**Six-rotor crop-spraying drone, 20 L**

**Who and why**
- Spraying contractors treat wet, steep or small fields that a tractor can't enter. They buy through dealers, who also do the repairs.
- We need a battery-powered, six-rotor spray drone that one person can unload, fill and fly.

**Targets**
- Carries 20 L (20 kg) of spray.
- At most 40 kg with battery, tank empty.
- Full thrust at least twice the loaded weight.
- Hovers for 6 min with a full tank and lands with 20 % charge.
- Sprays at least 6 L/min.
- Folds by hand, without tools, to 1.4 × 1.1 × 1.0 m, propellers fitted, to go between a pickup's wheel arches.
- Tank and battery lift out by hand, the tank full or empty.
- Standing ready, nothing but the landing gear is lower than 250 mm.
- A stalk may pull a nozzle with 30 N.

**Environment**
- Pesticide, liquid fertiliser, dust, hosing down: IP56.

**Must fit**
- The plug-in pack that our dealers stock: 14 cells, 51.8 V, 22 Ah, 8.7 kg, 660 A for 10 s. Its body is 90 × 230 × 225 mm, under a head of 96 × 238 × 57 mm with a contact nose on one long side.

**Service**
- A dealer changes a motor or its controller with hand tools and no soldering.

**Volume and cost**
- 300 a year.
- Works cost under 4,000 euros without the battery. Tooling must pay back at this volume.

**Our shop**
- Machining, welding, sheet work, composites, thermoforming, printing and assembly in house. Regular suppliers cover castings, mouldings, profiles, rubber, springs, electronics and finishing.

---

**Thrust and hover**

At the brief's limits the drone weighs 40 + 20 = 60 kg, or 589 N. Twice that is 1,177 N, so each of six rotors must give 196 N. I take a drive with 216 N at 4,000 rpm and 10 N m, turning an 880 mm propeller directly.

Hover settles the diameter. At 60 kg a rotor lifts 98 N and needs 4.5 N m at about 2,700 rpm: 1.28 kW at the shaft and 60 W in the copper. Six take 8 kW, or 155 A, and 80 % of 22 Ah lasts 6.8 min. A 700 mm propeller needs about a quarter more power, since that goes with the inverse of diameter, and falls to 5.4 min.

The outrunner's shaft runs in two 6001 bearings. Their static rating of about 2.4 kN is ample for 216 N.

**Where six arms go when folded**

In a regular hexagon all rotors would stand equally far out. I want the end arms to hang straight down, because they then need no room beside the body. Their pins are 550 mm up. With the end rotors 800 mm from the middle, an arm reaches 466 mm from pin to lamp and hangs 84 mm clear of the ground. At the side rotors' radius of 1,037 mm it would be 703 mm long and hit the ground. So the hexagon is squashed: ends at ±800, sides at ±497 and ±910. The propeller discs stay at least 79 mm apart.

The side arms fold 120° along the body, the front pair aft and the rear pair forward. Folded flat, they would meet on one line. I cant their pins by 16°, so the front arms rise and the rear ones sink. At mid-body their axes pass 141 mm apart. The price is an order: rear arms first. Sprung acetal clips on the beams hold them.

**A frame with a hole in it**

A closed deck with the tank slung below is the simplest frame. But the tank is 393 mm tall without its handle, and under a deck at 551 mm its bottom would be at 158 mm, against 250 allowed. So I leave the middle open. Two 60 × 50 mm beams run fore and aft, and tank and battery drop between them. At each end, two 2 mm plates make a bay that grips three arms.

The front three rotors at full thrust bend the middle by 216 × 0.8 + 432 × 0.497 = 388 N m. Each beam takes half. With a section modulus of about 10,200 mm³ that is 19 MPa, easy for 6063-T6.

Carbon plates would be lighter, but the cost aim rules them out. The plates are laser-cut 6061-T6 and the skids aluminium tube. Beams, bulkheads and bay walls are sawn from extruded profiles, so each needs only holes and threads. The arms stay carbon: bought tube, 40 × 36 mm.

**The fold must not rattle**

A side rotor bends its fold by 216 N × 0.679 m = 147 N m. If a latch only kept the arm straight, the pin's ears, 41 mm apart at their middles, would carry 3.6 kN each, and any wear would show at the rotor. Instead each side of the fold ends in half of a threaded stub. A sleeve screws over both halves and wedges them onto the tube with a cone. The pin then carries the arm only while it folds. Even alone, the sleeve sees 137 N m on about 6,000 mm³, or 23 MPa. The carbon is bent hardest in the inner stub, just outside its clamp: 216 × 0.768 = 166 N m on 2,160 mm³, or 77 MPa. The sleeve leaves its thread after about four turns and slides on to 50 mm. Over those turns an O-ring drags on it, to keep it from shaking loose.

**Blades**

The blades are moulded in glass-filled nylon round a bronze bush, and turn on hardened steel posts held at both ends. I estimate a pull of 3.1 kN at 4,000 rpm and 53 MPa beside the bush. Moist nylon at 60 °C may bear only about 80 MPa, so this needs a spin test. A thrown blade can kill, and propellers are proved at twice their pull; 80 / 53 is only 1.5. The eye must be half as thick again, for 53 × 2/3 = 35 MPa and 80 / 35 = 2.3, which lengthens the posts.

**Tank and spray**

The tank is HDPE, which stands the chemicals. Rotational moulding suits 300 a year; a blow mould would cost far more. It rests on rubber pads on the beams. A sprung pin holds it down, and the outlet has a self-closing coupling, so it lifts out full.

A bought 8 L/min diaphragm pump feeds eight nozzles rated 1 L/min at 3 bar. They hang in pairs under the four side rotors, where the air drives the spray down. A 30 N sideways pull at a nozzle tip, 226 mm under the pod, gives 6.8 N m. That bends the hanger's 3 mm flange at 37 MPa, which glass-filled nylon bears.

**Current and water**

I allow 107 A for each drive at its peak, with the pack down to 46 V: 642 A of the pack's 660. Each bay has one distribution board, so a feed plug sees 321 A of its 350.

The bays have openings for leads and arms, so I let them drain, pot the boards in silicone and use sealed plugs. The flight electronics sit above, under a moulded lid with a sponge seal. The outer covers are vacuum-formed ASA and needn't be tight; their forming tools are cheap.

Each arm's leads run inside its tube, coiled to give 80 mm of slack at the fold, and end in one plug that fits through the tube. Hoses run outside.

**Building and mending it**

Floor plates, beams, walls, arm clamps, top plates and rails go together first, then the boards through the deck windows and the pump from below. Landing gear and clips follow, then arms and drives. Hatches, avionics and covers close it. Tank, main hoses, battery and propellers come last.

Four long screws from below hold clamp, pod, lid and motor. With them out, the motor lifts off three plug pins. The controller is bedded in silicone, which must be cut, and its power and signal leads draw out through the arm. Two thin leads to the lamp at the arm's end have no plug. On a front arm, the plug lies under the cover, the avionics lid and a hatch. I accept that slow job for dry electronics.

**Check against the brief**

- 20 L: met, with 21.1 L to the neck's lip.
- 40 kg: to be weighed. My budget is 32 kg; with aluminium plates and skids I estimate nearer 36, to which the stays and stronger stators add.
- Thrust: to be tested. For 10 s at a time I expect 1,296 N against 549 N at 56 kg, or 2.4 times. Held to 95 A a drive, it is 1,200 N or 2.2 times, and 2.04 at 60 kg.
- Hover: to be tested. At 56 kg I expect 140 A and 7.5 min.
- Spray rate: to be tested; 8 L/min nominal, less what the hoses cost.
- Folded size: met, about 1.2 × 0.9 × 0.9 m with blades. No tools needed.
- Tank and battery out by hand: met. The pack lifts out once a thumb has pushed its latch back.
- Ground clearance: met, 310 mm under the tank's coupling and 319 mm under the nozzles.
- 30 N on a nozzle: the hanger bears it; the bought elbow's thread is to be tested.
- IP56: to be tested.
- Pack: fits, with 0.3 mm of play on each side in the rails.
- Service: met for a motor. Missed for a controller, because its lamp leads must be soldered; they need a small plug.
- Cost: not costed. Cut plates, sawn profiles, formed covers, the rotational mould and bought stators and controllers serve it.

Weak spots remain. At 56 kg hover asks 4.2 N m, and the motor is rated for 4, so it runs slightly over until some 3.2 kg is sprayed. A full-tank hover never sheds that, so the stator must be rated for the 4.5 N m of 60 kg and will weigh more. The legs have no braces, so a landing with forward speed bends them alone. One that fails tips the drone with its propellers turning, so each needs a diagonal stay to its beam. Peak current leaves the pack under 3 % in hand. Should the pack cut out, the drone falls, so the speed controllers must hold each drive to 95 A without shutting off, 570 A in all, for 216 × (95/107)^(2/3) = 200 N a rotor. The feeds' field reaches the compasses in the antennas; I twist the leads and must measure what is left.

The model below still lacks the thicker eyes, stronger stators, stays, current limit and lamp plug. All five hold up its release.

design.py (build123d, millimetres) builds the pieces and their assembly, and ends with product, the parts list, where each made piece names the folder of its shop programs. Its other words: bodies: what moves as one, the first standing still; joins: how the copies of a body hold; joints: a tree, each at 0 in the pose drawn; stops: copies that meet at the end of a range; followers: pushed along until they touch; cables: drawn only; order: each copy with the way it comes from, and how far; show: about six seconds of the product at work; limbs: a latch, tab or flap that bends as part of its piece; carries: the load of its use; yearly: how many are made in a year; spec: the ratings, loads, sizes and flows of such a product; drives: what moves each axis; tools: tool points with their payload; balances: it walks, flies, swims or balances. Part 1 of 4:

FILE: design.py
"""Six-rotor 20 L spray drone with folding arms. The nose points to +x."""

import math
from functools import cache

from build123d import *


X, Y, UP, DOWN = (1, 0, 0), (0, 1, 0), (0, 0, 1), (0, 0, -1)
SIDES = (1, -1)
PITCH = {3: 0.5, 4: 0.7, 5: 0.8, 10: 1.5, 12: 1.5}  # M12 is fine
CLEAR = {3: 3.4, 4: 4.5, 5: 5.5, 10: 10.5}

# Rotor layout
ARM_Z = 578
END_ROTOR_X = 800
END_REACH = 397  # fold pin to rotor axis
SIDE_ROTOR = (497, 910)
SIDE_REACH = 679
SIDE_HEADING = 70
FOLD_ROLL = 16  # cant of the side folds: the front arms rise, the rear arms sink
SIDE_FOLD, END_FOLD, END_HANGS = 120, 144, 90

# Frame
BEAM_W, BEAM_H, BEAM_WALL = 60, 50, 1.8
BEAM_Y = 170
BEAM_END = 195  # middle of the mitre
BEAM_LAND = (10, 10)  # corner lands that take the screws
BEAM_IN, BEAM_OUT = BEAM_Y - BEAM_W / 2, BEAM_Y + BEAM_W / 2
LAND_Y = (BEAM_IN + BEAM_LAND[0] / 2, BEAM_OUT - BEAM_LAND[0] / 2)
FRAME_LOW, FRAME_TOP = ARM_Z - BEAM_H / 2, ARM_Z + BEAM_H / 2
PLATE_T = 2
DECK = FRAME_TOP + PLATE_T
BAY_X = 172  # where the bays begin
PLATE_OUTLINE = [(BAY_X, BEAM_IN, 3), (148, BEAM_IN, 2), (148, BEAM_OUT, 2), (212, BEAM_OUT, 10), (286, 173, 10), (297, 158, 10), (297, 52, 6), (314, 38, 6)]
PLATE_SCREWS = [(156, LAND_Y[0]), (176, LAND_Y[0]), (166, LAND_Y[1]), (180, LAND_Y[1]), (194, LAND_Y[1])]  # M5: they grip 5 kN, and full thrust asks 2.6
WALL_T, WALL_LAND, WALL_WEB = 8, 14, 2.5  # one profile for bulkheads and bay walls
BULKHEAD_X, BULKHEAD_SCREWS = 178, (-120, -82, 82, 120)
WALL_L, WALL_AT, WALL_PITCH = 114, (291, 96), 90
RAIL_T, RAIL_TIP, RAIL_SCREWS, RAIL_SEAT = 10, 100, (-113, -60, 165), 12
WINDOW, HATCH, HATCH_SCREWS = ((189, 270), 116), ((183, 276), 144), ((200, 259), 65)  # span in x, width; the way in to each bus board
HATCH_GASKET, HATCH_STOP = 1.5, (8, 4.1, 1)  # the sponge is squeezed by a third, then the hatch lands on steel rings: outside, bore, thickness
HATCH_LOW = DECK + HATCH_STOP[2]
HATCH_TOP, CLINCH_HOLE = HATCH_LOW + PLATE_T, 5.4  # hole of an M4 self-clinching nut
ENTRY_X, ENTRY_MIDDLE, ENTRY_SLOT, ENTRY_LEADS, ENTRY_PITCH = 263, -5.5, (9, 77), 13, 5.5  # where the leads pass the front hatch
CLAMP_W, CLAMP_L, CLAMP_RING, CLAMP_SLIT, CLAMP_X, CLAMP_BOLTS = 58, 42, 47, 2, -110, (11, 24.5)  # M5 bolts: they grip 4.8 kN, and full thrust asks 3
STUB_DOWEL_X, STUB_ROLLS = -12, (FOLD_ROLL, -FOLD_ROLL, -90)  # a dowel in the clamp sets each stub's depth and roll

# Covers
COVER_T, COVER_DRAFT, COVER_LOW, COVER_EDGE = 2, 3, 549, 8
FRONT_TOP, REAR_TOP, EAR_TOP, TRIM_Z = 634, 626, 615, 610
FRONT_PLAN = [(161, 207, 12), (199, 223, 14), (288, 191, 22), (303, 166, 22), (303, 74, 10), (331, 52, 18)]
REAR_PLAN = [(236, 52, 10), (214, 80, 10), (180, 82, 12), (174, 126, 10), (158, 140, 14), (158, 207, 12), (199, 223, 14), (288, 191, 22), (303, 166, 22), (303, 60, 8), (322, 46, 14)]
FRONT_EAR = [(131, 207, 7), (146, 175, 10), (146, 150, 8), (190, 150, 8), (190, 207, 8)]
REAR_EAR = [(140, 207, 8), (140, 150, 8), (190, 150, 8), (190, 207, 8)]
HUMP = [(150, 77, 673), (245, 64, 657.5), (340, 50, 642)]  # x, half width, crown
BOSS_AT = (215, 116)
BOSS = [(0, 620), (41, 620), (30, 662), (24, 664), (17, 705), (0, 705)]
ARCH_R = 27
EAR_SCREW = (153, LAND_Y[1])
SKIRT_SCREW = (WALL_AT[1], 562)  # y, z
REAR_LEDGE, LEDGE_TOP = [(184, 68, 4), (210, 68, 6), (232, 44, 4), (250, 44, 4), (250, 100, 4), (184, 100, 4)], 617  # a step on each side of the battery's nose
BOSS_BLEND, HUMP_BLEND = 3, 14

# Sealed lid over the avionics, under the front cover
DOME_PLAN = [(178, 70, 8), (188, 80, 8), (188, 138, 8), (281, 138, 8), (281, 42, 8), (293, 30, 8)]  # middle of its flange and seal, clear of all screw heads
DOME_TOP, DOME_WALL, DOME_DRAFT, DOME_FLANGE, DOME_EAR = 629, 2, 1, 3, 9  # the ears land on the deck
DOME_TOWER = (17.5, 14, 691)  # room for each antenna: radius at the foot and the tip, height
COVER_SEAL_W, COVER_SEAL_T, COVER_SEAL_ROOM = 5, 4, 2.6  # sponge, squeezed by 35 %

# Tank
TANK_X, TANK_WALL, TANK_PAD = 50, 3, (140, 40, 4)  # the pads keep the shoulders off the rails
TANK_SEAT = FRAME_TOP + TANK_PAD[2]
TANK_UPPER = [(TANK_SEAT, 192, 414, 45), (690, 192, 414, 45), (751, 163, 359, 34)]  # z, length, width, corner
TANK_TOP, TANK_EDGES = 741, (12, 30, 20)  # radii at the seat, the shoulder and the top
TANK_LOWER = [(348, 136, 212, 25), (370, 188, 268, 30), (640, 188, 268, 30)]  # 21.1 L to the neck's lip: 5 % of room over the 20 L charge
HANDLE_PATH, HANDLE_SECTION = [(-49, 722), (-20, 780), (142, 780), (168, 714)], (30, 24)
CAP_AT, CAP_TILT = (-153, 774), 22
CAP_D, CAP_H, CAP_WALL, CAP_RIBS, CAP_BEAD = 118, 24, 3, 24, (102, 2, 0.7)  # the bead on top: diameter, width, height
NECK_D, NECK_PITCH, NECK_BORE, NECK_FOOT, NECK_SPIGOT = 108, 3, 92, -29, 97
GASKET_D, GASKET_T, GASKET_SQUEEZE = (98, 108.6), 3, 1  # closed-cell sponge, tight in the cap's thread relief
OUTLET_Y, OUTLET_D, OUTLET_PITCH, OUTLET_H, OUTLET_BORE, OUTLET_SPIGOT = -30, 40, 3, 14, 20, 27.8
LITRE_Y, LITRE_Z, TICK = 76, (624, 637.5, 651, 664.5, 678, 691.5, 705.5, 720.5), (24, 2, 0.6)  # a tick for each litre from 13 to 20 on the rear wall
HANDLE_BLEND, COLLAR_BLEND = 6, 2
TANK_LATCH_Z, TANK_POCKET = 520, (30, 20, 7)  # a sprung pin holds the tank down by a pocket in its front wall

# Battery
BATTERY_X, BATTERY_BODY, BATTERY_HEAD = -120, (90, 230, 225), (96, 238, 57)
NOSE_PLAN, NOSE_Z = [(-166, 67), (-208, 67), (-231, 42)], (620, 652)
SOCKET_X, SOCKET_SIZE, SOCKET_SCREWS = -206, (58, 84), (12, 50)
LATCH_X, LATCH_W, LATCH_HOOK, LATCH_PLAY, LEDGE_Z = -221, 44, 3, 0.6, 646
LATCH_PIVOT, LATCH_SWING = (-219, 615), 8  # x, z: under the hook, so that a pull on the pack doesn't open it
BATTERY_PLAY, TANK_PLAY = 0.3, 1
CONTACT_X, CONTACT_BLADE, CONTACT_SLOT = -201, (19, 2, 14), (23, 6, 17)  # the slots leave the blades more room than the rails leave the pack
SOCKET_BOOT = (17, 68, 16)
SOCKET_SEAL, SOCKET_GROOVE = (26, 77, 1.6, 1.5), (2.6, 1.2)  # round the boot: its middle line, width and height; the groove's width and depth

# Landing gear
LEG_X, LEG_SPLAY, LEG_D, LEG_WALL = 111, 16, 25, 2
FOOT_L, FOOT_T, FOOT_PAD, FOOT_SCREW = 44, 5, 13, 15
CUP_D, CUP_L, CUP_FLOOR, CUP_BOLT, CUP_SCREW = 31, 40, 5, 27, 10
CUP_DOWEL = (10, 5)  # clocks the socket on its foot: how far off the leg's axis, how deep in the foot
SKID_L, SKID_D, SKID_WALL = 514, 18, 1.5
PAD_D, PAD_BORE, PAD_L = 34, 17, 98
TEE_WALL, TEE_L, TEE_H, TEE_SEAT, TEE_BOLT = 2.5, 36, 48, 12, 34
LEG_SPAN = (FRAME_LOW - PAD_D / 2) / math.cos(math.radians(LEG_SPLAY))  # beam to skid axis
LEG_L = round(LEG_SPAN - FOOT_PAD - CUP_FLOOR - TEE_SEAT, 1)

# Clips that hold the folded side arms
CLIP_T, CLIP_SEAT, CLIP_HORN, HORN_ROOT = 12, 23, 8, 6
UPPER_CLIP_X, LOWER_CLIP_X = -116, 141
CLIP_BASE, CLIP_BASE_SCREW, CLIP_SCREWS = (46, BEAM_W, 4), 16, (-5, 13)

# Fold: x along the arm from the pin, y toward the pin, z along the pin
TUBE_D, TUBE_BORE, TUBE_START = 40, 36, 14
STUB_SPAN = (CLAMP_X - CLAMP_L / 2, -14)
PIN_Y, PIN_D = 28, 6
COLLAR_D, SHANK_D, SHANK_START, ROOT_BOLTS, BOLT_SEAT = 50, 46, -75, (-61, -29), 22
SHANK_BORE = TUBE_D + 0.12  # the root is bonded to its stub with epoxy: 7,600 mm2
NUT_STRIP = (44, 10, 5)  # takes the root's short screws inside the stub, and leaves 24 clear for the arm's plug
EAR_SPAN, EAR_Y, SLOT_W, SLOT_FLOOR = (-12, 11), 38, 32, 19.5
EYE_R, EAR_R, SHELL_START, SHELL_FILLET = 7.5, 8, 13.5, 2
LOCK_D, LOCK_CORE, LOCK_LEAD, LOCK_SPAN = 49.5, 46.5, 5, (27, 47)  # square thread, half on the root and half on the socket
LOCK_GROOVE, LOCK_PLAY = 2.7, 0.2
RELIEF_D, RELIEF_START = 46, 19
CONE = [(49, 46.3), (68, 45.2)]  # x, diameter
RING_D, RING_SPAN = 45, (70, 84)
DRAG_X, DRAG_CORD, DRAG_GROOVE = 77, 1.5, (42.8, 2)  # an O-ring drags on the sleeve over its last four turns
LEAD_IN_D, LEAD_IN_R, LEAD_IN_ANGLE = 4.6, 24.4, 60  # the half threads are pointed at the split
SOCKET_DOWEL_X = 23  # sets the arm tube's depth and roll
SHANK_RINGS, SHANK_RING = (-52, -38), (1, 0.3)
SLEEVE_D, SLEEVE_SPAN, SLEEVE_RIBS, SLEEVE_RIB, SLEEVE_BACK = 56, (26, 92), 10, (4, 1.5), 50
TIES, SIDE_TIE_PAST = (160, 300, 520), 22  # one more band, just past the clip, holds the hose toward the clip's mouth

# Drive pod: x outward from the rotor axis, z up from the tube's axis
POD_SPAN, POD_W, POD_TOP, POD_STEP, POD_GAP = (-94, 45), 58, 33, (-42, 11), 1
POCKET_SPAN, POCKET_W, POCKET_FLOOR, POCKET_BAYS = (-89, 40), 38, 23, ((-50, 36), (0, 34))
DOWEL = (4, 8, -24.5)  # keeps the pod square on its tube
LEAD_SLOT, LAMP_HOLE_X = (-75, 28, 24), 16  # the arm's plug passes this slot
DRIVE_DOWELS, DRIVE_DOWEL_Z = [(8, 22), (-8, -22)], (16, 48)  # locate controller, lid and motor, and enter the motor before the pins do
POD_SCREWS, POD_SEAT = (24, 24.5), -8
POD_CLAMP = [(28, -POD_GAP / 2), (28, -14), (17, -26), (12, -26), (12, -33)]
KEEL_HOLES, KEEL_HOLE_Z = (-33, 0, 33), -29.5
LID_T, HOOD_END, HOOD_H, HOOD_SCREW = 3, -58, 7, (-76, 24)
PHASE_PIN, PHASE_PIN_R, LID_BUSH_D = (6, 11), 4.6, 21  # the motor plugs onto its controller as it is set down
PHASE_HOLE, PHASE_D, PHASE_FLANGE, PHASE_PEG = (-31, 0), 19, (22, 1.5), (3, 13)  # a peg clocks the socket in the motor's base: diameter, how far aside
LENS_D, LENS_L, LENS_SPIGOT = 44, 24, 10
LAMP_BOARD_D, BOARD_T, LAMP_PADS = 30, 1.6, 2

# Motor, heights from the tube's axis
BASE_Z = POD_TOP + LID_T
BASE_D, BASE_TOP, TOWER_D, TOWER_TOP, BASE_VENTS = (86, 98), 44, 36, 70, (33, 14)
BEARING, BEARING_Z = (12, 28, 8), (40, 62)  # 6001 2RS C3
STATOR_D, STATOR_Z, STATOR_SLOTS, POLES, AIR_GAP = 96, (50, 66), 36, 42, 0.4
STATOR_MOUTH = (2, 2)  # each slot opens to the air gap, so that the flux runs down the teeth and the wire can be laid in: depth from the rim, width
MOTOR_D, YOKE_BORE, YOKE_Z = 104, 100, (47, 70)
BELL_TOP, BELL_VENTS, VENT_Z, VENT_CUTTER = 80, 12, (72.5, 75.5), (20, 56)
SHAFT_END, SHAFT_HEAD, CIRCLIP = 37, (16, 4), (11.5, 1)  # DIN 471 12 x 1

# Propeller
BLADE_PIVOT, POST_D, HUB_T, HUB_W, HUB_PAD, HUB_SCREWS = 35, 10, 5, 26, (30, 40), (9, 14)
WASHER_T, EYE_T, EYE_D = 2, 12, 36
BUSH_D, BUSH_BORE, BUSH_COLLAR = 16, 10.1, (17, 3)  # moulded into the eye and keyed by its collar (diameter, width)
DAMPER_T, DAMPER_ROOM = 3, 2.4  # a squeezed rubber ring gives each blade its friction
POST_TOP = HUB_T + 2 * WASHER_T + EYE_T + DAMPER_ROOM  # the plate is screwed hard onto the posts
HUB_PLATE_T, HUB_RIB = 4, (13, 2)
POST_HEAD, POST_SUNK, POST_PRESS, POST_SPIGOT = (13, 1.6), 0.1, 0.04, (8, 2.5)  # each steel post is pressed into the hub from below and piloted in the plate
BLADE_RIB = [(12, 11, 5.9), (30, 6, 5.3), (52, 0.8, 3.2)]  # the eye's top runs out into the blade as a wedge: x, half width, top
# from the pivot: x, leading edge, trailing edge, thickness, pitch angle, rise
BLADE = [(6, 16, -16, 11.6, 0, 0), (19, 15.5, -16, 11, 1, -0.3), (34, 17, -19, 8.2, 9, -0.8), (58, 23, -31, 6.2, 17, -1), (85, 28, -44, 5, 19, 0), (112, 29, -47, 4.5, 17.5, 0.5),
         (160, 28, -42, 4.3, 13, 1), (220, 25, -35, 4, 10, 2), (290, 21, -26, 3.5, 8, 4), (350, 16, -18, 2.8, 6.6, 6), (385, 12, -13, 2.3, 6, 7), (405, 6, -10, 1.9, 5.8, 8)]

# Nozzle hanger
STEM_L, STEM_D, STEM_FLANGE, STEM_SCREW, HANGER_WALL = 131, (25, 20), (46, 28, 3), 18, 2.5
NOZZLE_X, FORK_DROP, FORK_W, FORK_H, FORK_CUP = 116, 19, 21, 15, (26, 28)
G18 = (9.73, 0.907)  # G1/8 pipe thread
ELBOW_AF, ELBOW_HEX_H = 13, 5
ELBOW_THREAD, NOZZLE_SOCKET, NOZZLE_SEAL_T = 10, 8, 1.3  # the elbow's end squeezes the seal to 1

# Electrics and pump
BUS_X, BUS_SIZE, BUS_T, BUS_SCREWS, STANDOFF_H = 221, (60, 110), 2, (24, 49), 10
BUS_PLUGS, BUS_FEED = [(1, 0, 0), (9, 17, 90), (9, -17, -90)], (-17, 20, -90)  # plugs of the end arm, the side arms and the battery's feed: x, y, turn
BUS_AUX, BUS_AUX_PITCH = [(-7, 33), (-7, 46)], 6
PLUG_SPAN, PLUG_W, PLUG_H, PLUG_PITCH, PLUG_PIN, SIGNAL_H = (-4, 38), 22, 12, 11, 5.3, 5  # mated pairs, lying on the board
PLUG_FOOT, PLUG_SPLIT = 2, 17  # the soldered half stands on a foot, so that the other comes off above the potting
BUS_SIGNALS, SIGNAL_PLUG = [(25, 17, 0), (25, 30, 90), (25, -30, -90)], (9, 8, 16)  # an upright socket for each arm's throttle lead
SIGNAL_X, SIGNAL_PITCH, SIGNAL_PIN = 13, 2, 0.9  # throttle, signal ground and the controller's reply
POT_RIM, POT_UNDER, POT_OVER, POT_POCKET = 1, 3, 1.8, 8  # the potting round the board, and the room that it leaves at each screw
FEED_SPAN, FEED_W, FEED_H, FEED_PITCH, FEED_PIN = (-5, 45), 24, 14, 12, 6.3
PUMP_AT, PUMP_D, PUMP_FEET, PUMP_DROP, PUMP_FOOT_H = (195, -72), 64, ((14, 66), 38), 46, 19
PUMP_Z = FRAME_LOW - PLATE_T - PUMP_DROP
METER_AT = (326, -72, 366)
MANIFOLD_AT, MANIFOLD_SCREWS, MANIFOLD_FLANGE = (224, 80), [(-24, 15), (24, 15)], 8
AERIAL_AT, AERIAL_L, AERIAL_STUD, SMA = (270, 128), 85, 9, (6.35, 0.706)  # one hangs under each bay, so that tank and battery never hide both; 1/4-36 thread

# Camera under the nose
CAMERA_SPAN, CAMERA_AT, CAMERA_D, CAMERA_BAND = (334, 361), (-36, 524), 28, (329.5, 336.5)


HALF_TURN, FLIP = Rot(0, 0, 180), Rot(180, 0, 0)


def turn(angle):
    return math.cos(math.radians(angle)), math.sin(math.radians(angle))


def corners(x, y):
    return [(a * x, b * y) for a in SIDES for b in SIDES]


def both_sides(half):
    """A half outline on +y, closed by its mirror image."""
    return [*half, *[(x, -y, *r) for x, y, *r in reversed(half)]]


def outline(points, plane=Plane.XY):
    """A sketch through corners (x, y) or (x, y, radius)."""
    if sum(a[0] * b[1] - b[0] * a[1] for a, b in zip(points, [*points[1:], points[0]])) < 0:
        points = points[::-1]
    with BuildSketch(plane) as sketch:
        Polygon(*[p[:2] for p in points], align=None)
        for x, y, *radius in points:
            if radius and radius[0] > 0:
                fillet(sketch.vertices().sort_by_distance((x, y, 0))[0], radius[0])
    return sketch.sketch


def inset(points, by):
    """The same outline, moved inward."""
    sense = math.copysign(1, sum(a[0] * b[1] - b[0] * a[1] for a, b in zip(points, [*points[1:], points[0]])))
    moved = []
    for a, b, c in zip([points[-1], *points], points, [*points[1:], points[0]]):
        into, out = (Vector(*b[:2]) - Vector(*a[:2])).normalized(), (Vector(*c[:2]) - Vector(*b[:2])).normalized()
        corner = Vector(*b[:2]) + Vector(0, 0, sense).cross(into + out) * (by / (1 + into.dot(out)))
        moved.append((corner.X, corner.Y, b[2] - by * math.copysign(1, sense * into.cross(out).Z)))
    return moved


def rounded(length, width, radius, plane=Plane.XY, at=(0, 0)):
    with BuildSketch(plane) as sketch:
        with Locations(at):
            RectangleRounded(length, width, radius)
    return sketch.sketch


def turned(profile, axis=Axis.Z, mode=Mode.ADD):
    """Revolves (radius, place along the axis) about Z or X."""
    section = outline(profile, Plane.XZ) if axis == Axis.Z else outline([(h, r, *more) for r, h, *more in profile])
    revolve(section, axis, mode=mode)


def block(x, y, z, mode=Mode.ADD):
    """A box between the given limits."""
    with Locations((min(x), min(y), min(z))):
        Box(abs(x[1] - x[0]), abs(y[1] - y[0]), abs(z[1] - z[0]), align=Align.MIN, mode=mode)


def rod(at, along, d, length, mode=Mode.ADD):
    add(Solid.make_cylinder(d / 2, length, Plane(at, z_dir=along)), mode=mode)


def hole(at, along, d, depth, **more):
    return {"at": list(at), "along": list(along), "d": d, "depth": depth, **more}


def tapped(at, along, size, depth):
    return hole(at, along, round(size - PITCH[size], 2), depth + 4 * PITCH[size], tap=size, tap_depth=depth)


def drill(holes):
    """Drilled holes with their points; a thread stands at its major diameter."""
    tools = []
    for h in holes:
        r, start = h["d"] / 2, Plane(h["at"], z_dir=h["along"])
        tools.append(Solid.make_cylinder(h.get("ream", h["d"]) / 2, h["depth"], start))
        if h.get("angle") != 180:
            tools.append(Solid.make_cone(r, 0, 0.6 * r, start.offset(h["depth"])))
        if "tap" in h:
            tools.append(Solid.make_cylinder(h["tap"] / 2, h["tap_depth"], start))
        if "countersink" in h:
            tools.append(Solid.make_cone(h["countersink"] / 2, 0, h["countersink"] / 2, start))
    add(tools, mode=Mode.SUBTRACT)


def seat(at, up=UP):
    """A place whose z axis is given."""
    return Location(Plane(at, z_dir=up))


def point(frame, *at):
    return [round(v, 3) for v in (frame * Pos(*at)).position]


def way(frame, *along):
    return [round(v, 6) for v in ((frame * Pos(*along)).position - frame.position).normalized()]


class Arm:
    """One arm's frames: level at the pin, rolled with the fold, at the rotor, and turned with the propeller."""

    def __init__(self, name, rotor, heading, roll, reach, fold, sense, propeller):
        self.name, self.reach, self.fold_angle, self.sense, self.sprays = name, reach, fold, sense, reach == SIDE_REACH
        self.heading, self.roll, self.propeller = heading, roll, propeller
        self.pod = Location((*rotor, ARM_Z), (0, 0, heading))
        self.level = self.pod * Pos(-reach, 0, 0)
        self.fold = self.level * Rot(roll, 0, 0)
        self.folded = self.fold * Pos(0, PIN_Y, 0) * Rot(0, 0, fold) * Pos(0, -PIN_Y, 0)
        self.stub = self.fold * (Location() if roll in STUB_ROLLS else FLIP)
        self.rotor = Location((*rotor, ARM_Z), (0, 0, propeller))

    def station(self, x):
        """How far along the folded arm its axis crosses x."""
        return (x - self.folded.position.X) / way(self.folded, *X)[0]

    def folded_at(self, x):
        return [round(v, 1) for v in point(self.folded, self.station(x), 0, 0)[1:]]


ARMS = [
    Arm("front", (END_ROTOR_X, 0), 0, -90, END_REACH, END_FOLD, 1, 96),
    Arm("left front", SIDE_ROTOR, SIDE_HEADING, FOLD_ROLL, SIDE_REACH, SIDE_FOLD, -1, -19),
    Arm("left rear", (-SIDE_ROTOR[0], SIDE_ROTOR[1]), 180 - SIDE_HEADING, 180 + FOLD_ROLL, SIDE_REACH, SIDE_FOLD, 1, 19),
    Arm("rear", (-END_ROTOR_X, 0), 180, -90, END_REACH, END_FOLD, -1, 87),
    Arm("right rear", (-SIDE_ROTOR[0], -SIDE_ROTOR[1]), SIDE_HEADING - 180, -FOLD_ROLL, SIDE_REACH, SIDE_FOLD, 1, -7),
    Arm("right front", (SIDE_ROTOR[0], -SIDE_ROTOR[1]), -SIDE_HEADING, 180 - FOLD_ROLL, SIDE_REACH, SIDE_FOLD, -1, 17),
]
FRONT_ARMS = [ARMS[0], ARMS[1], ARMS[5]]


# Covers. Both are drawn at the nose; the rear one is turned half round in the assembly.

def drafted(plan, top, edge, wall):
    """A drafted block over a plan, with its top edge rounded; with wall, the room inside it."""
    low, slope = COVER_LOW - 6, math.tan(math.radians(COVER_DRAFT))
    with BuildPart() as body:
        loft([outline(inset(plan, wall + (z - COVER_LOW) * slope), Plane.XY.offset(z)) for z in (low, top - wall)], ruled=True)
        if edge:
            fillet(body.edges().group_by(Axis.Z)[-1], edge - wall)
    return body.part


def hump(wall):
    """The crown over the flight controller, running out into the nose; its flanks blend into a floor just under the roof."""
    sections, floor = [], FRONT_TOP - wall - 0.3
    for x, half, crown in HUMP:
        rise = crown - FRONT_TOP
        radius = (half ** 2 + rise ** 2) / (2 * rise)
        with BuildSketch(Plane.YZ.offset(x)) as section:
            with Locations(Location((0, crown - radius), -90)):
                Circle(radius - wall)
            with Locations((0, floor)):
                Rectangle(4 * radius, 2 * radius, align=(Align.CENTER, Align.MAX), mode=Mode.SUBTRACT)
                Rectangle(2 * BOSS_AT[1], 12, align=(Align.CENTER, Align.MAX))
            fillet(section.vertices().filter_by(lambda v: abs(v.X) < BOSS_AT[1] - 1), HUMP_BLEND + wall)
        sections.append(section.sketch)
    with BuildPart() as body:
        loft(sections)
        add(drafted(both_sides([(FRONT_PLAN[0][0] + 2.5, 100, 10), (282, 100, 10), (FRONT_PLAN[-1][0] - 5, 44, 18)]), 690, 0, wall), mode=Mode.INTERSECT)
        crown = body.faces().sort_by(Axis.Z)[-1]
        fillet([e for e in crown.edges() if abs(e.center().Y) < 30], 6 - wall)
    return body.part


@cache
def cover_body(front, wall):
    """A cover's outside as one solid or, with wall, the tool that it is formed over."""
    plan, top, ear = (FRONT_PLAN, FRONT_TOP, FRONT_EAR) if front else (REAR_PLAN, REAR_TOP, REAR_EAR)
    with BuildPart() as body:
        add(drafted(both_sides(plan), top, COVER_EDGE if front else 6, wall))
        for side in SIDES:
            add(drafted([(x, side * y, r) for x, y, r in ear], EAR_TOP, 3, wall))
            if not front:
                add(drafted([(x, side * y, r + 3) for x, y, r in REAR_LEDGE], LEDGE_TOP, 3, wall))
        if front:
            add(hump(wall))
            _, foot, waist, collar, tip, _ = BOSS
            with BuildPart(mode=Mode.PRIVATE) as boss:
                turned([BOSS[0], (foot[0] - wall, foot[1]), (waist[0] - 0.8 * wall, waist[1] - 0.8 * wall, 3 - wall), (collar[0] - 0.8 * wall, collar[1] - 0.8 * wall, 1 + wall),
                        (tip[0] - 0.85 * wall, tip[1] - wall, 5 - wall), (0, tip[1] - wall)])
            with Locations(*[(BOSS_AT[0], side * BOSS_AT[1], 0) for side in SIDES]):
                add(boss.part)
            fillet(body.edges(Select.NEW), BOSS_BLEND + wall)
    return body.part


# What is trimmed from the skirt to clear the beams and plates
COVER_TRIM = both_sides([(120, BEAM_OUT + 1, 0), (196, BEAM_OUT + 1, 8), (250, 100, 8)])
SKIRT_FACE = FRONT_PLAN[3][0] - (SKIRT_SCREW[1] - COVER_LOW) * math.tan(math.radians(COVER_DRAFT))
SKIRT_NORMAL = (turn(COVER_DRAFT)[0], 0, turn(COVER_DRAFT)[1])
COVER_HOLES = [h for side in SIDES for h in (
    hole((EAR_SCREW[0], side * EAR_SCREW[1], EAR_TOP + 1), DOWN, CLEAR[4], 5),
    hole(Vector(SKIRT_FACE, side * SKIRT_SCREW[0], SKIRT_SCREW[1]) + SKIRT_NORMAL, [-v for v in SKIRT_NORMAL], CLEAR[4], 5))]


def cover(front):
    with BuildPart() as shell:
        add(cover_body(front, 0))
        add(cover_body(front, COVER_T), mode=Mode.SUBTRACT)
        block((100, 400), (-250, 250), (COVER_LOW - 10, COVER_LOW), Mode.SUBTRACT)
        extrude(outline(COVER_TRIM, Plane.XY.offset(COVER_LOW)), TRIM_Z - COVER_LOW, mode=Mode.SUBTRACT)
        for arm in FRONT_ARMS:  # arches over the arm roots
            with BuildSketch(Plane(arm.level * Pos(-92, 0, 0) * Plane.YZ.location)):
                Circle(ARCH_R)
                Rectangle(2 * ARCH_R, 40, align=(Align.CENTER, Align.MAX))
            extrude(amount=40, mode=Mode.SUBTRACT)
        drill(COVER_HOLES)
    return shell.part


@cache
def make_front_cover():
    return cover(True)


@cache
def make_rear_cover():
    return cover(False)


def dome_plan(inward, z):
    return outline(inset(both_sides(DOME_PLAN), inward), Plane.XY.offset(z))


DOME_RIM = DECK + COVER_SEAL_ROOM


@cache
def dome_body(wall):
    """The lid's drafted outside or, with wall, the room inside it."""
    (foot, tip, high), skin = DOME_TOWER, DOME_WALL - wall
    roof, lean = DOME_TOP - wall, math.tan(math.radians(DOME_DRAFT))
    with BuildPart() as body:
        loft([dome_plan(COVER_SEAL_W / 2 - skin + (z - DOME_RIM) * lean, z) for z in (DOME_RIM, roof)], ruled=True)
        fillet(body.edges().group_by(Axis.Z)[-1], 0.6 + skin)
        with BuildPart(mode=Mode.PRIVATE) as tower:
            turned([(0, DOME_TOP - DOME_WALL), (foot + skin, DOME_TOP - DOME_WALL), (tip + skin, high + skin, 1 + skin), (0, high + skin)])
        with Locations(*[(BOSS_AT[0], side * BOSS_AT[1]) for side in SIDES]):
            add(tower.part)
    return body.part


@cache
def make_avionics_lid():
    """Shuts in the avionics and both antennas. Its flange presses the seal onto the deck until its four ears land"""
    with BuildPart() as lid:
        add(dome_body(0))
        extrude(dome_plan(-COVER_SEAL_W / 2, DOME_RIM), DOME_FLANGE)
        for x, y in DOME_POINTS:
            rod((x, y, DECK), UP, DOME_EAR, COVER_SEAL_ROOM + DOME_FLANGE)
            block((x, x + math.copysign(DOME_EAR, BUS_X - x)), (y - DOME_EAR / 2, y + DOME_EAR / 2), (DOME_RIM, DOME_RIM + DOME_FLANGE))
        add(dome_body(DOME_WALL), mode=Mode.SUBTRACT)
        drill([hole((x, y, DECK), UP, CLEAR[4], COVER_SEAL_ROOM + DOME_FLANGE, angle=180) for x, y in DOME_POINTS])
    return lid.part


COVER_SEAL_EDGES = [inset(both_sides(DOME_PLAN), side * COVER_SEAL_W / 2) for side in (-1, 1)]


@cache
def make_cover_seal():
    """A sponge ring under the lid's flange; it lies wholly on the bare deck"""
    with BuildPart() as seal:
        for edge, mode in zip(COVER_SEAL_EDGES, (Mode.ADD, Mode.SUBTRACT)):
            extrude(outline(edge), COVER_SEAL_T, mode=mode)
    return seal.part


# Tank, drawn about its own middle plane

CAP_FRAME = Location((0, *CAP_AT), (CAP_TILT, 0, 0))  # on top of the cap
NECK_TOP = -CAP_WALL - GASKET_T + GASKET_SQUEEZE
OUTLET_Z = TANK_LOWER[0][0] - OUTLET_H
PLUNGER_D, PLUNGER_THREAD, PLUNGER_PIN, PLUNGER_TRAVEL, PLUNGER_HEX, PLUNGER_KNOB = 12, 20, 6, 6, (14, 7), (25, 24)  # index plunger M12 x 1.5
PLUNGER_X = TANK_X + TANK_LOWER[1][1] / 2 + TANK_PLAY + 0.5 + PLUNGER_THREAD  # seat of its hexagon


def level_edges(body, z):
    return [e for e in body.edges() if abs(e.bounding_box().min.Z - z) + abs(e.bounding_box().max.Z - z) < 0.01]


def tank_loft(rows, rises, shrinks):
    loft([rounded(length - 2 * s, width - 2 * s, r - s, Plane.XY.offset(z + rise)) for (z, length, width, r), rise, s in zip(rows, rises, shrinks)], ruled=True)


def tank_upper(wall):
    """The part that sits on the beams; its top falls away under the cap."""
    _, y, z = point(CAP_FRAME, 0, -90, NECK_FOOT - 6 - wall)
    top, rises = TANK_TOP - wall, (wall, -0.2 * wall, 0)
    with BuildPart() as body:
        tank_loft(TANK_UPPER, rises, (wall, wall, 1.07 * wall))
        extrude(outline([(y, z), (y + (top - z) / math.tan(math.radians(CAP_TILT)), top, 60 - wall), (250, top), (250, 500), (y, 500)], Plane.YZ), 120, both=True, mode=Mode.INTERSECT)
        roof = [e for f in body.faces() if f.normal_at().Z > 0.9 for e in f.edges()]
        fillet([e for e in roof if sum(e.is_same(other) for other in roof) == 1], TANK_EDGES[2] - wall)
        for row, rise, radius in zip(TANK_UPPER[:2], rises, TANK_EDGES):
            fillet(level_edges(body, row[0] + rise), radius - wall)
    return body.part


def tank_lower(wall):
    """The part that hangs between the rails, with its sump."""
    rises = (wall, 0.3 * wall, 0)
    with BuildPart() as body:
        tank_loft(TANK_LOWER, rises, (0.45 * wall, wall, wall))
        for row, rise in zip(TANK_LOWER[:2], rises):
            fillet(level_edges(body, row[0] + rise), 20 - wall)
        (width, high, deep), face = TANK_POCKET, TANK_LOWER[1][1] / 2
        at = (0, TANK_LATCH_Z - PLUNGER_PIN / 2 - 1 + high / 2)  # its sill lies just under the pin
        with BuildPart(mode=Mode.PRIVATE) as pocket:
            loft([rounded(width + 2 * grow, high + 2 * grow, 5 + grow, Plane.YZ.offset(x), at) for x, grow in ((face - deep - wall, wall - 0.25), (face + 1, wall))], ruled=True)
            fillet(pocket.faces().sort_by(Axis.X)[0].edges(), 1 + wall)
        add(pocket.part, mode=Mode.SUBTRACT)
    return body.part


@cache
def tank_body(wall):
    """The tank's outside or, with wall, the room for the liquid."""
    with BuildPart() as body:
        add(tank_upper(wall))
        with BuildLine(Plane.YZ) as grip:
            FilletPolyline(*HANDLE_PATH, radius=22)
        section = rounded(HANDLE_SECTION[0] - 2 * wall, HANDLE_SECTION[1] - 2 * wall, 10 - wall, Plane(grip.line @ 0, x_dir=(1, 0, 0), z_dir=grip.line % 0))
        handle = sweep(section, grip.line, mode=Mode.PRIVATE)
        collar = Solid.make_cylinder(NECK_D / 2 - wall, 50, Plane(CAP_FRAME * FLIP).offset(wall - NECK_FOOT))
        for feature, blend in ((tank_lower(wall), 0), (handle, HANDLE_BLEND), (collar, COLLAR_BLEND)):
            add(feature)
            if blend + wall:
                fillet(body.edges(Select.NEW), blend + wall)
        if not wall:
            walls = [body.part.find_intersection_points(Axis((-TANK_UPPER[0][1], LITRE_Y, z), X))[0][0] for z in LITRE_Z]
            with Locations(*walls):
                Box(2 * TICK[2], TICK[0], TICK[1], mode=Mode.SUBTRACT)
    return body.part


TANK_HOLES = [hole((0, OUTLET_Y, OUTLET_Z + OUTLET_H), UP, OUTLET_SPIGOT + 0.2, 6), hole(point(CAP_FRAME, 0, 0, NECK_FOOT + 1), way(CAP_FRAME, *DOWN), NECK_SPIGOT + 0.2, 6)]


@cache
def make_tank():
    with BuildPart() as tank:
        add(tank_body(0))
        add(tank_body(TANK_WALL), mode=Mode.SUBTRACT)
        drill(TANK_HOLES)
    return tank.part


def boss_profile(d, spigot, bore, mouth, foot):
    """A threaded ring with a spigot for the tank's wall, from its mouth round to its bore."""
    end = foot - TANK_WALL
    return [(d / 2 - 1, mouth), (d / 2, mouth - 1), (d / 2, foot), (spigot / 2, foot), (spigot / 2, end), (bore / 2, end), (bore / 2, mouth)]


NECK_PROFILE = boss_profile(NECK_D, NECK_SPIGOT, NECK_BORE, NECK_TOP, NECK_FOOT)
OUTLET_PROFILE = boss_profile(OUTLET_D, OUTLET_SPIGOT, OUTLET_BORE, 0, -OUTLET_H)


@cache
def make_tank_neck():
    """The filler's threaded ring, spin-welded into the tank's collar"""
    with BuildPart() as neck:
        turned(NECK_PROFILE)
    return neck.part


@cache
def make_tank_outlet():
    """The sump's threaded boss, spin-welded into the tank's floor"""
    with BuildPart() as boss:
        turned(OUTLET_PROFILE)
    return boss.part


VENT_AT, VENT_HOLE, VENT_TURN = (-14, -16), 8, 229
CAP_CORE_D, CAP_RELIEF_D, CAP_RELIEF = NECK_D - 3, NECK_D + 0.2, (-9, -CAP_WALL - 0.5)  # the thread is chased after moulding


@cache
def cap_blank():
    rim = NECK_D / 2 + 1.9
    with BuildPart() as cap:
        turned([(0, 0), (rim, 0, 3), (rim + 0.3, -CAP_H), (CAP_CORE_D / 2, -CAP_H), (CAP_CORE_D / 2 - 0.25, -CAP_WALL), (0, -CAP_WALL)])
        with BuildPart(mode=Mode.PRIVATE) as rib:
            loft([rounded(4, width, 1, Plane.XY.offset(z), (r - 2, 0)) for z, r, width in ((-CAP_H, CAP_D / 2, 3.2), (-4, CAP_D / 2 - 0.8, 2.6))])
        with PolarLocations(0, CAP_RIBS):
            add(rib.part)
        bead, width, high = CAP_BEAD[0] / 2, CAP_BEAD[1] / 2, CAP_BEAD[2]
        turned([(bead - width, 0), (bead - width / 2, high), (bead + width / 2, high), (bead + width, 0)])
        rod((*VENT_AT, 0), DOWN, VENT_HOLE, CAP_WALL, Mode.SUBTRACT)
    return cap.part


@cache
def make_tank_cap():
    with BuildPart() as cap:
        add(cap_blank())
        rod((0, 0, CAP_RELIEF[0]), DOWN, NECK_D, CAP_H, Mode.SUBTRACT)
        rod((0, 0, CAP_RELIEF[0]), UP, CAP_RELIEF_D, CAP_RELIEF[1] - CAP_RELIEF[0], Mode.SUBTRACT)
    return cap.part


# Blades. The anticlockwise blade leads with +y.

BLADE_STEPS = [0, 0.06, 0.16, 0.33, 0.55, 0.8, 1]


def blade_lines(row):
    """A section's upper and lower points, from the leading to the trailing edge."""
    x, lead, trail, thick, pitch, rise = row
    chord, flat = lead - trail, max(0, 1 - (x - BLADE[0][0]) / 55)
    upper, lower = [], []
    for s, fullness in ((0, 0.28), (0.05, 0.58), (0.15, 0.86), (0.32, 1), (0.55, 0.86), (0.8, 0.5), (1, 0.16)):
        y = lead - s * chord
        middle = rise + y * math.tan(math.radians(pitch)) + 0.14 * chord * s * (1 - s) * (1 - flat) * min(1, x / 60)
        half = max(0.45, thick / 2 * (fullness + flat**2 * (1 - fullness) * 0.95))
        upper.append((x, y, middle + half))
        lower.append((x, y, middle - half))
    return upper, lower


@cache
def blade_body():
    with BuildPart() as body:
        sections = []
        for row in BLADE:
            upper, lower = blade_lines(row)
            sections.append(Face(Wire([Edge.make_spline(upper, parameters=BLADE_STEPS), Edge.make_line(upper[-1], lower[-1]),
                                       Edge.make_spline(lower, parameters=BLADE_STEPS), Edge.make_line(lower[0], upper[0])])))
        loft(sections)
    return body.part


GATE_FLAT = 0.2 - EYE_D / 2
BUSH_OUTSIDE = [(BUSH_D / 2, EYE_T / 2), (BUSH_D / 2, BUSH_COLLAR[1] / 2 + 0.5), (BUSH_COLLAR[0] / 2, BUSH_COLLAR[1] / 2 - 0.5)]  # from one end to the collar
BLADE_SKIN, FLUTE_W = 3.6, 1.6
EYE_CORES = (12, 2.4)  # count and diameter of the pins that core the eye from below, midway across its ring
BLADE_FLUTES = [((11.4, 10.2), (52, 9)), ((16, 3.4), (56, 3)), ((16, -3.2), (48, -3.2)), ((11.8, -10), (32, -8.6))]  # from, to


@cache
def blade_flutes():
    """Narrow flutes under the neck, and pins under the eye, keep the walls even. The flutes follow the pull, so that no rib is cut across"""
    with BuildPart(mode=Mode.PRIVATE) as flutes:
        for start, end in BLADE_FLUTES:
            with BuildSketch(Plane.XY.offset(-EYE_T)) as slot:
                SlotCenterPoint((Vector(start) + Vector(end)) / 2, end, FLUTE_W + 0.3)
            extrude(slot.sketch, 2 * EYE_T, taper=0.8)
        add(Pos(0, 0, -BLADE_SKIN) * blade_body(), mode=Mode.INTERSECT)
        with Locations((0, 0, -EYE_T)), PolarLocations((EYE_D + BUSH_D) / 4, EYE_CORES[0]):
            Cone(EYE_CORES[1] / 2, EYE_CORES[1] / 2 - 0.2, 1.5 * EYE_T - BLADE_SKIN, align=(Align.CENTER, Align.CENTER, Align.MIN))
    return flutes.part


@cache
def make_blade_ccw():
    """The eye is a ring, 10 wide, round its bush. At 4000 rpm it carries 3.1 kN: 42 MPa beside the bush, and 11 more from the flap moment."""
    with BuildPart() as body:
        add(blade_body())
        loft([outline([(-half - 2, 1.5), (half + 2, 1.5), (half, top), (-half, top)], Plane.YZ.offset(x)) for x, half, top in BLADE_RIB], ruled=True)
        turned([(0, -EYE_T / 2), (EYE_D / 2 - 0.2, -EYE_T / 2, 0.8), (EYE_D / 2, 0), (EYE_D / 2 - 0.2, EYE_T / 2, 0.8), (0, EYE_T / 2)])
        block((-EYE_D, GATE_FLAT), (-EYE_D, EYE_D), (-EYE_T, EYE_T), Mode.SUBTRACT)
        add(blade_flutes(), mode=Mode.SUBTRACT)
        turned([(0, EYE_T / 2), *BUSH_OUTSIDE, *[(r, -z) for r, z in reversed(BUSH_OUTSIDE)], (0, -EYE_T / 2)], mode=Mode.SUBTRACT)
    return body.part


@cache
def make_blade_cw():
    with BuildPart() as body:
        add(mirror(make_blade_ccw(), Plane.XZ, mode=Mode.PRIVATE))
    return body.part


# Frame. Bay pieces are drawn at the nose, beams and rails on the left.

MITRE = 90 - SIDE_HEADING
BEAM_SECTION = both_sides([(-BEAM_W / 2, BEAM_H / 2, 1), (BEAM_W / 2, BEAM_H / 2, 1)])
QUARTER = [(BEAM_W / 2 - BEAM_WALL, BEAM_H / 2 - BEAM_LAND[1], 1), (BEAM_W / 2 - BEAM_LAND[0], BEAM_H / 2 - BEAM_LAND[1], 2), (BEAM_W / 2 - BEAM_LAND[0], BEAM_H / 2 - BEAM_WALL, 1)]
BEAM_VOID = both_sides(QUARTER + [(-y, z, r) for y, z, r in reversed(QUARTER)])
RAIL_Z = (FRAME_LOW + RAIL_T / 2, FRAME_TOP - RAIL_T / 2)
FOOT_SCREWS = [(end * LEG_X + x, y) for end in SIDES for x in (-FOOT_SCREW, FOOT_SCREW) for y in LAND_Y]
BASE_SCREWS = [(UPPER_CLIP_X + x, y) for x in (-CLIP_BASE_SCREW, CLIP_BASE_SCREW) for y in LAND_Y]


def beam_holes(side):
    plates = [(end * x, y) for end in SIDES for x, y in PLATE_SCREWS]
    top = BASE_SCREWS + [(end * EAR_SCREW[0], EAR_SCREW[1]) for end in SIDES]
    bottom = FOOT_SCREWS + [(LOWER_CLIP_X, y) for y in LAND_Y]
    return [*[tapped((x, side * y, z), along, size, 13.5) for z, along, others in ((FRAME_TOP, DOWN, top), (FRAME_LOW, UP, bottom)) for size, points in ((5, plates), (4, others)) for x, y in points],
            *[tapped((x, side * BEAM_IN, z), (0, side, 0), 4, 11.5) for x in RAIL_SCREWS for z in RAIL_Z]]


@cache
def make_left_beam():
    section, slant = Plane.YZ.shift_origin((0, BEAM_Y, ARM_Z)), BEAM_W * math.tan(math.radians(MITRE))
    with BuildPart() as beam:
        extrude(outline(BEAM_SECTION, section), BEAM_END + BEAM_W, both=True)
        extrude(outline(BEAM_VOID, section), BEAM_END + BEAM_W, both=True, mode=Mode.SUBTRACT)
        plan = [(end * (BEAM_END + out * slant), BEAM_Y + out * BEAM_W) for end, out in ((1, -1), (1, 1), (-1, 1), (-1, -1))]
        extrude(outline(plan), 2 * ARM_Z, mode=Mode.INTERSECT)
        drill(beam_holes(1))
    return beam.part


@cache
def make_right_beam():
    with BuildPart() as beam:
        add(mirror(make_left_beam(), Plane.XZ, mode=Mode.PRIVATE))
    return beam.part


CLAMP_POINTS = [tuple(point(arm.level, CLAMP_X + x, y, 0)[:2]) for arm in FRONT_ARMS for x, y in corners(*CLAMP_BOLTS)]
BEAM_POINTS = [(x, side * y) for x, y in PLATE_SCREWS for side in SIDES]
BAY_SCREWS = [*[(BULKHEAD_X, y) for y in BULKHEAD_SCREWS], *[(WALL_AT[0], side * WALL_AT[1] + end * WALL_PITCH / 2) for side in SIDES for end in SIDES]]
BUS_POINTS = [(BUS_X + x, y) for x, y in corners(*BUS_SCREWS)]

PUMP_POINTS = [(PUMP_AT[0] + x, PUMP_AT[1] + side * PUMP_FEET[1]) for x in PUMP_FEET[0] for side in SIDES]
MANIFOLD_POINTS = [(MANIFOLD_AT[0] + x, MANIFOLD_AT[1] + y) for x, y in MANIFOLD_SCREWS]
GROMMETS, GROMMET_HOLE = [(268, -128)], 16  # leads to the pump, the flow meter and the camera
BRACKET_W, BRACKET_T, BRACKET_POINTS = 36, (12, 5), [(192, -11), (192, 11)]  # of the tank's latch: upright and foot
HATCH_POINTS = [(x, side * HATCH_SCREWS[1]) for x in HATCH_SCREWS[0] for side in SIDES]
DOME_POINTS = [(x, side * WALL_AT[1]) for x in (BULKHEAD_X, WALL_AT[0]) for side in SIDES]
AERIAL_POINTS = [(AERIAL_AT[0], side * AERIAL_AT[1]) for side in SIDES]  # in the front bay, in the rear one
EAR_POINTS = [(EAR_SCREW[0], side * EAR_SCREW[1]) for side in SIDES]
SOCKET_POINTS = [(x - SOCKET_X, y) for x, y in corners(*SOCKET_SCREWS)]


def panel(span, width):
    return rounded(span[1] - span[0], width, 5, at=(sum(span) / 2, 0))


def bay_plate(holes, window=None):
    with BuildPart() as plate:
        extrude(outline(both_sides(PLATE_OUTLINE)), PLATE_T)
        for d, points in [(CLEAR[4], BAY_SCREWS), (CLEAR[5], BEAM_POINTS + CLAMP_POINTS), *holes]:
            with Locations(*points):
                Hole(d / 2)
        if window:
            extrude(panel(*window), PLATE_T, mode=Mode.SUBTRACT)
    return plate.part


@cache
def make_top_plate():
    return bay_plate([(CLEAR[4], EAR_POINTS + DOME_POINTS), (CLINCH_HOLE, HATCH_POINTS)], WINDOW)


@cache
def make_front_floor_plate():
    return bay_plate([(CLEAR[3], BUS_POINTS), (CLINCH_HOLE, PUMP_POINTS + MANIFOLD_POINTS + BRACKET_POINTS), (GROMMET_HOLE, GROMMETS), (SMA[0] + 0.25, AERIAL_POINTS[:1])])


@cache
def make_rear_floor_plate():
    return bay_plate([(CLEAR[3], BUS_POINTS), (SMA[0] + 0.25, AERIAL_POINTS[1:])])


def hatch_sheet(thickness, points, opening, hole_d=CLEAR[4]):
    with BuildPart() as sheet:
        extrude(panel(*HATCH), thickness)
        with Locations(*HATCH_POINTS, *points):
            Hole(hole_d / 2)
        extrude(opening, thickness, mode=Mode.SUBTRACT)
    return sheet.part


@cache
def make_deck_hatch():
    """Shuts the rear bay and carries the battery's socket"""
    return hatch_sheet(PLATE_T, SOCKET_POINTS, rounded(SOCKET_BOOT[0] + 1, SOCKET_BOOT[1] + 1, 3, at=(-CONTACT_X, 0)))


@cache
def make_avionics_hatch():
    """Shuts the front bay and carries the flight controller"""
    return hatch_sheet(PLATE_T, [], rounded(*ENTRY_SLOT, 4, at=(ENTRY_X, ENTRY_MIDDLE)))


@cache
def make_hatch_gasket():
    """Its holes grip the hatch's four stop rings"""
    return hatch_sheet(HATCH_GASKET, [], panel(*WINDOW), HATCH_STOP[0] - 0.2)


FLOOR_Z = FRAME_LOW - PLATE_T
BRACKET_SECTION = [(PLUNGER_X - BRACKET_T[0], FLOOR_Z, 1), (BRACKET_POINTS[0][0] + 8, FLOOR_Z, 0.5), (BRACKET_POINTS[0][0] + 8, FLOOR_Z - BRACKET_T[1], 0.5), (PLUNGER_X, FLOOR_Z - BRACKET_T[1], 3),
                   (PLUNGER_X, TANK_LATCH_Z - PLUNGER_D, 1), (PLUNGER_X - BRACKET_T[0], TANK_LATCH_Z - PLUNGER_D, 1)]
BRACKET_HOLES = [*[hole((x, y, FLOOR_Z), DOWN, CLEAR[4], BRACKET_T[1] + 1) for x, y in BRACKET_POINTS],
                 {**tapped((PLUNGER_X, 0, TANK_LATCH_Z), (-1, 0, 0), PLUNGER_D, BRACKET_T[0] + 3), "pitch": PITCH[PLUNGER_D]}]


@cache
def make_latch_bracket():
    with BuildPart() as bracket:
        extrude(outline(BRACKET_SECTION, Plane.XZ), BRACKET_W / 2, both=True)
        drill(BRACKET_HOLES)
    return bracket.part


WALL_SIDE = [(WALL_T / 2, 0, 0.5), (WALL_T / 2, WALL_LAND, 0.5), (WALL_WEB / 2, WALL_LAND + 2, 2), (WALL_WEB / 2, BEAM_H - WALL_LAND - 2, 2), (WALL_T / 2, BEAM_H - WALL_LAND, 0.5), (WALL_T / 2, BEAM_H, 0.5)]
BULKHEAD_L = 2 * BEAM_IN - 0.6


@cache
def wall_section():
    return outline([*WALL_SIDE, *[(-x, z, r) for x, z, r in reversed(WALL_SIDE)]], Plane.XZ)


def edge_holes(places):
    return [tapped((0, y, z), along, 4, 9.5) for y in places for z, along in ((0, UP), (BEAM_H, DOWN))]


def wall(length, holes):
    with BuildPart() as bar:
        extrude(wall_section(), length / 2, both=True)
        drill(holes)
    return bar.part


SKIRT_GAP = SKIRT_FACE - WALL_AT[0] - WALL_T / 2
SKIRT_TAP_Z = SKIRT_SCREW[1] - FRAME_LOW - SKIRT_GAP * math.tan(math.radians(COVER_DRAFT))
BULKHEAD_HOLES = [*edge_holes(BULKHEAD_SCREWS), *[tapped((0, side * WALL_AT[1], BEAM_H), DOWN, 4, 9.5) for side in SIDES]]
WALL_HOLES = [*edge_holes((-WALL_PITCH / 2, WALL_PITCH / 2)), tapped((0, 0, BEAM_H), DOWN, 4, 9.5),
              tapped(Vector(WALL_T / 2, 0, SKIRT_TAP_Z) + Vector(SKIRT_NORMAL) * 0.3, [-v for v in SKIRT_NORMAL], 4, WALL_T + 2)]


@cache
def make_bulkhead():
    return wall(BULKHEAD_L, BULKHEAD_HOLES)


@cache
def make_bay_wall():
    return wall(WALL_L, WALL_HOLES)


def dowel_seat(at, along, depth):
    return hole(at, along, DOWEL[0] - 0.2, depth, ream=DOWEL[0] - 0.03)


def dowel_hole(at, along, depth):
    return hole(at, along, DOWEL[0] - 0.2, depth, ream=DOWEL[0] + 0.05)


CLAMP_HOLES = [*[hole((x, y, BEAM_H / 2), DOWN, CLEAR[5], BEAM_H + 1) for x, y in corners(*CLAMP_BOLTS)], dowel_seat((STUB_DOWEL_X, 0, CLAMP_RING / 2), DOWN, 7)]


@cache
def root_clamp_section():
    """A ring between two posts."""
    post = CLAMP_W - 2 * CLAMP_BOLTS[1]
    with BuildSketch(Plane.YZ) as section:
        Circle(CLAMP_RING / 2)
        with GridLocations(2 * CLAMP_BOLTS[1], 0, 2, 1):
            RectangleRounded(post, BEAM_H, 0.5)
        fillet([v for v in section.vertices() if abs(Vector(v).length - CLAMP_RING / 2) < 0.01 and abs(v.Y) > 1], 2)
        Circle(TUBE_D / 2, mode=Mode.SUBTRACT)
    return section.sketch


@cache
def make_root_clamp():
    with BuildPart() as collar:
        extrude(root_clamp_section(), CLAMP_L / 2, both=True)
        block((-CLAMP_L, CLAMP_L), (0, CLAMP_W), (-CLAMP_SLIT / 2, CLAMP_SLIT / 2), Mode.SUBTRACT)
        drill(CLAMP_HOLES)
    return collar.part


BATTERY_WELL = (BATTERY_X - BATTERY_BODY[0] / 2 - BATTERY_PLAY, BATTERY_X + BATTERY_BODY[0] / 2 + BATTERY_PLAY, BATTERY_BODY[1] / 2 + BATTERY_PLAY)
TANK_WELL = (TANK_X - TANK_LOWER[1][1] / 2 - TANK_PLAY, TANK_X + TANK_LOWER[1][1] / 2 + TANK_PLAY, TANK_LOWER[1][2] / 2 + TANK_PLAY)
RAIL_OUTLINE = [(-BAY_X + 0.5, BEAM_IN, 1), (-BAY_X + 0.5, RAIL_TIP + 4, 1), (BATTERY_WELL[0], RAIL_TIP + 4, 2), (BATTERY_WELL[0], BATTERY_WELL[2], 5), (BATTERY_WELL[1], BATTERY_WELL[2], 5),
                (BATTERY_WELL[1], RAIL_TIP, 3), (TANK_WELL[0], RAIL_TIP, 2), (TANK_WELL[0], TANK_WELL[2], 30), (TANK_WELL[1], TANK_WELL[2], 30), (TANK_WELL[1], RAIL_TIP, 2),
                (BAY_X - 0.5, RAIL_TIP, 1), (BAY_X - 0.5, BEAM_IN, 1)]
RAIL_BORES = [hole((x, RAIL_TIP, 0), (0, 1, 0), 7.5, BEAM_IN - RAIL_SEAT - RAIL_TIP, angle=180) for x in RAIL_SCREWS]
RAIL_HOLES = [hole((x, BEAM_IN, 0), (0, -1, 0), CLEAR[4], RAIL_SEAT + 1) for x in RAIL_SCREWS]


@cache
def make_guide_rail():
    """Guides battery and tank between the beams."""
    with BuildPart() as rail:
        extrude(outline(RAIL_OUTLINE), RAIL_T / 2, both=True)
        drill(RAIL_BORES + RAIL_HOLES)
    return rail.part


@cache
def make_tank_pad():
    with BuildPart() as pad:
        extrude(rounded(*TANK_PAD[:2], 5), TANK_PAD[2])
    return pad.part


@cache
def make_cap_gasket():
    with BuildPart() as gasket:
        Cylinder(GASKET_D[1] / 2, GASKET_T, align=(Align.CENTER, Align.CENTER, Align.MIN))
        Hole(GASKET_D[0] / 2)
    return gasket.part


# Arm clips, drawn with the middle of the beam's face at the origin and the seat above it

UPPER_SEAT = [a - b for a, b in zip(ARMS[1].folded_at(UPPER_CLIP_X), (BEAM_Y, FRAME_TOP + CLIP_BASE[2]))]
LOWER_SEAT = [abs(a - b) for a, b in zip(ARMS[2].folded_at(LOWER_CLIP_X), (BEAM_Y, FRAME_LOW))]
CLIP_MOUTH, CLIP_ENTRY, HORN_SWING = (-22.3, 16.5), 5.6, 8.5  # the horn springs 5.4 aside as the slanting tube passes, and holds 30 N at the motor
CLIP_FOOT, LOWER_CLIP_H = 8, math.ceil(LOWER_SEAT[1]) + CLIP_SEAT + CLIP_HORN
UPPER_CLIP_HOLES = [tapped((y, 0, 0), (0, 1, 0), 4, 9.5) for y in CLIP_SCREWS]
LOWER_CLIP_HOLES = [hole((y - BEAM_Y, 0, 0), (0, 1, 0), CLEAR[4], CLIP_FOOT + 1) for y in LAND_Y]
LOWER_CLIP_BORES = [hole((y - BEAM_Y, LOWER_CLIP_H, 0), (0, -1, 0), 7.5, LOWER_CLIP_H - CLIP_FOOT, angle=180) for y in LAND_Y]


@cache
def clip_section(upper):
    x, y = UPPER_SEAT if upper else LOWER_SEAT
    half, ring = BEAM_W / 2, CLIP_SEAT + CLIP_HORN
    heel = [(half, CLIP_FOOT, 3), (half - 8, CLIP_FOOT + 6, 5)] if upper else [(half, CLIP_FOOT + 2, 6)]
    with BuildSketch() as section:
        add(outline([(-half, 0, 1), (half, 0, 1), *heel, (x - 4, y - ring + 2), (x - ring + 2, y + 2), (-half + 12, CLIP_FOOT, 14), (-half, CLIP_FOOT, 2)]))
        with Locations((x, y)):
            Circle(ring)
        fillet([v for v in section.vertices() if abs((Vector(v) - Vector(x, y)).length - ring) < 0.01 and v.X < x + ring - 1], 8)
        near, far = CLIP_MOUTH
        middle = ring - CLIP_HORN / 2
        tip = Vector(middle, 0).rotate(Axis.Z, math.degrees(math.asin((far + CLIP_HORN / 2) / middle)))
        mouth = outline([(0, near), (tip.X - 2, near), (tip.X, near - 0.7), (tip.X, -ring), (2 * tip.X, -ring), (2 * tip.X, 2 * tip.Y), (0, 0)])
        with Locations(Location((x, y), CLIP_ENTRY)):
            Circle(CLIP_SEAT, mode=Mode.SUBTRACT)
            add(mouth, mode=Mode.SUBTRACT)
            with Locations(tip):  # its round end is the lead-in
                Circle(CLIP_HORN / 2)
    return section.sketch


def clip(upper):
    with BuildPart() as body:
        extrude(clip_section(upper), CLIP_T / 2, both=True)
        drill(UPPER_CLIP_HOLES if upper else LOWER_CLIP_BORES + LOWER_CLIP_HOLES)
    return body.part


@cache
def make_upper_clip():
    return clip(True)


@cache
def make_lower_clip():
    return clip(False)


CLIP_BASE_SINKS = [hole((0, h["at"][0], 0), UP, CLEAR[4], CLIP_BASE[2] + 1, countersink=9) for h in UPPER_CLIP_HOLES]


@cache
def clip_base_blank():
    with BuildPart() as plate:
        extrude(rounded(*CLIP_BASE[:2], 4), CLIP_BASE[2])
        with Locations(*[(x - UPPER_CLIP_X, y - BEAM_Y) for x, y in BASE_SCREWS]):
            Hole(CLEAR[4] / 2)
    return plate.part


@cache
def make_clip_base():
    with BuildPart() as plate:
        add(clip_base_blank())
        drill(CLIP_BASE_SINKS)
    return plate.part


# Landing gear. A leg's frame lies at the beam, with the leg running down -z.

LEG_FRAME = Location((0, 0, 0), (LEG_SPLAY, 0, 0))
FOOT_SECTION = [(-BEAM_W / 2, 0), (-BEAM_W / 2, -FOOT_T), (point(LEG_FRAME, 0, -CUP_D / 2 - 1, -FOOT_PAD)[1] - 4, -FOOT_T), tuple(point(LEG_FRAME, 0, -CUP_D / 2 - 1, -FOOT_PAD)[1:]),
                tuple(point(LEG_FRAME, 0, CUP_D / 2 + 1, -FOOT_PAD)[1:]), (point(LEG_FRAME, 0, CUP_D / 2 + 1, -FOOT_PAD)[1] + 1, -FOOT_T), (BEAM_W / 2, -FOOT_T), (BEAM_W / 2, 0)]
FOOT_HOLES = [*[hole((x, y - BEAM_Y, 0), DOWN, CLEAR[4], FOOT_T + 1) for x in (-FOOT_SCREW, FOOT_SCREW) for y in LAND_Y],
              tapped(point(LEG_FRAME, 0, 0, -FOOT_PAD), way(LEG_FRAME, *UP), CUP_SCREW, FOOT_PAD + 4),
              dowel_seat(point(LEG_FRAME, CUP_DOWEL[0], 0, -FOOT_PAD), way(LEG_FRAME, *UP), CUP_DOWEL[1] + 1)]


@cache
def make_leg_foot():
    with BuildPart() as foot:
        extrude(outline(FOOT_SECTION, Plane.YZ), FOOT_L / 2, both=True)
        drill(FOOT_HOLES)
    return foot.part
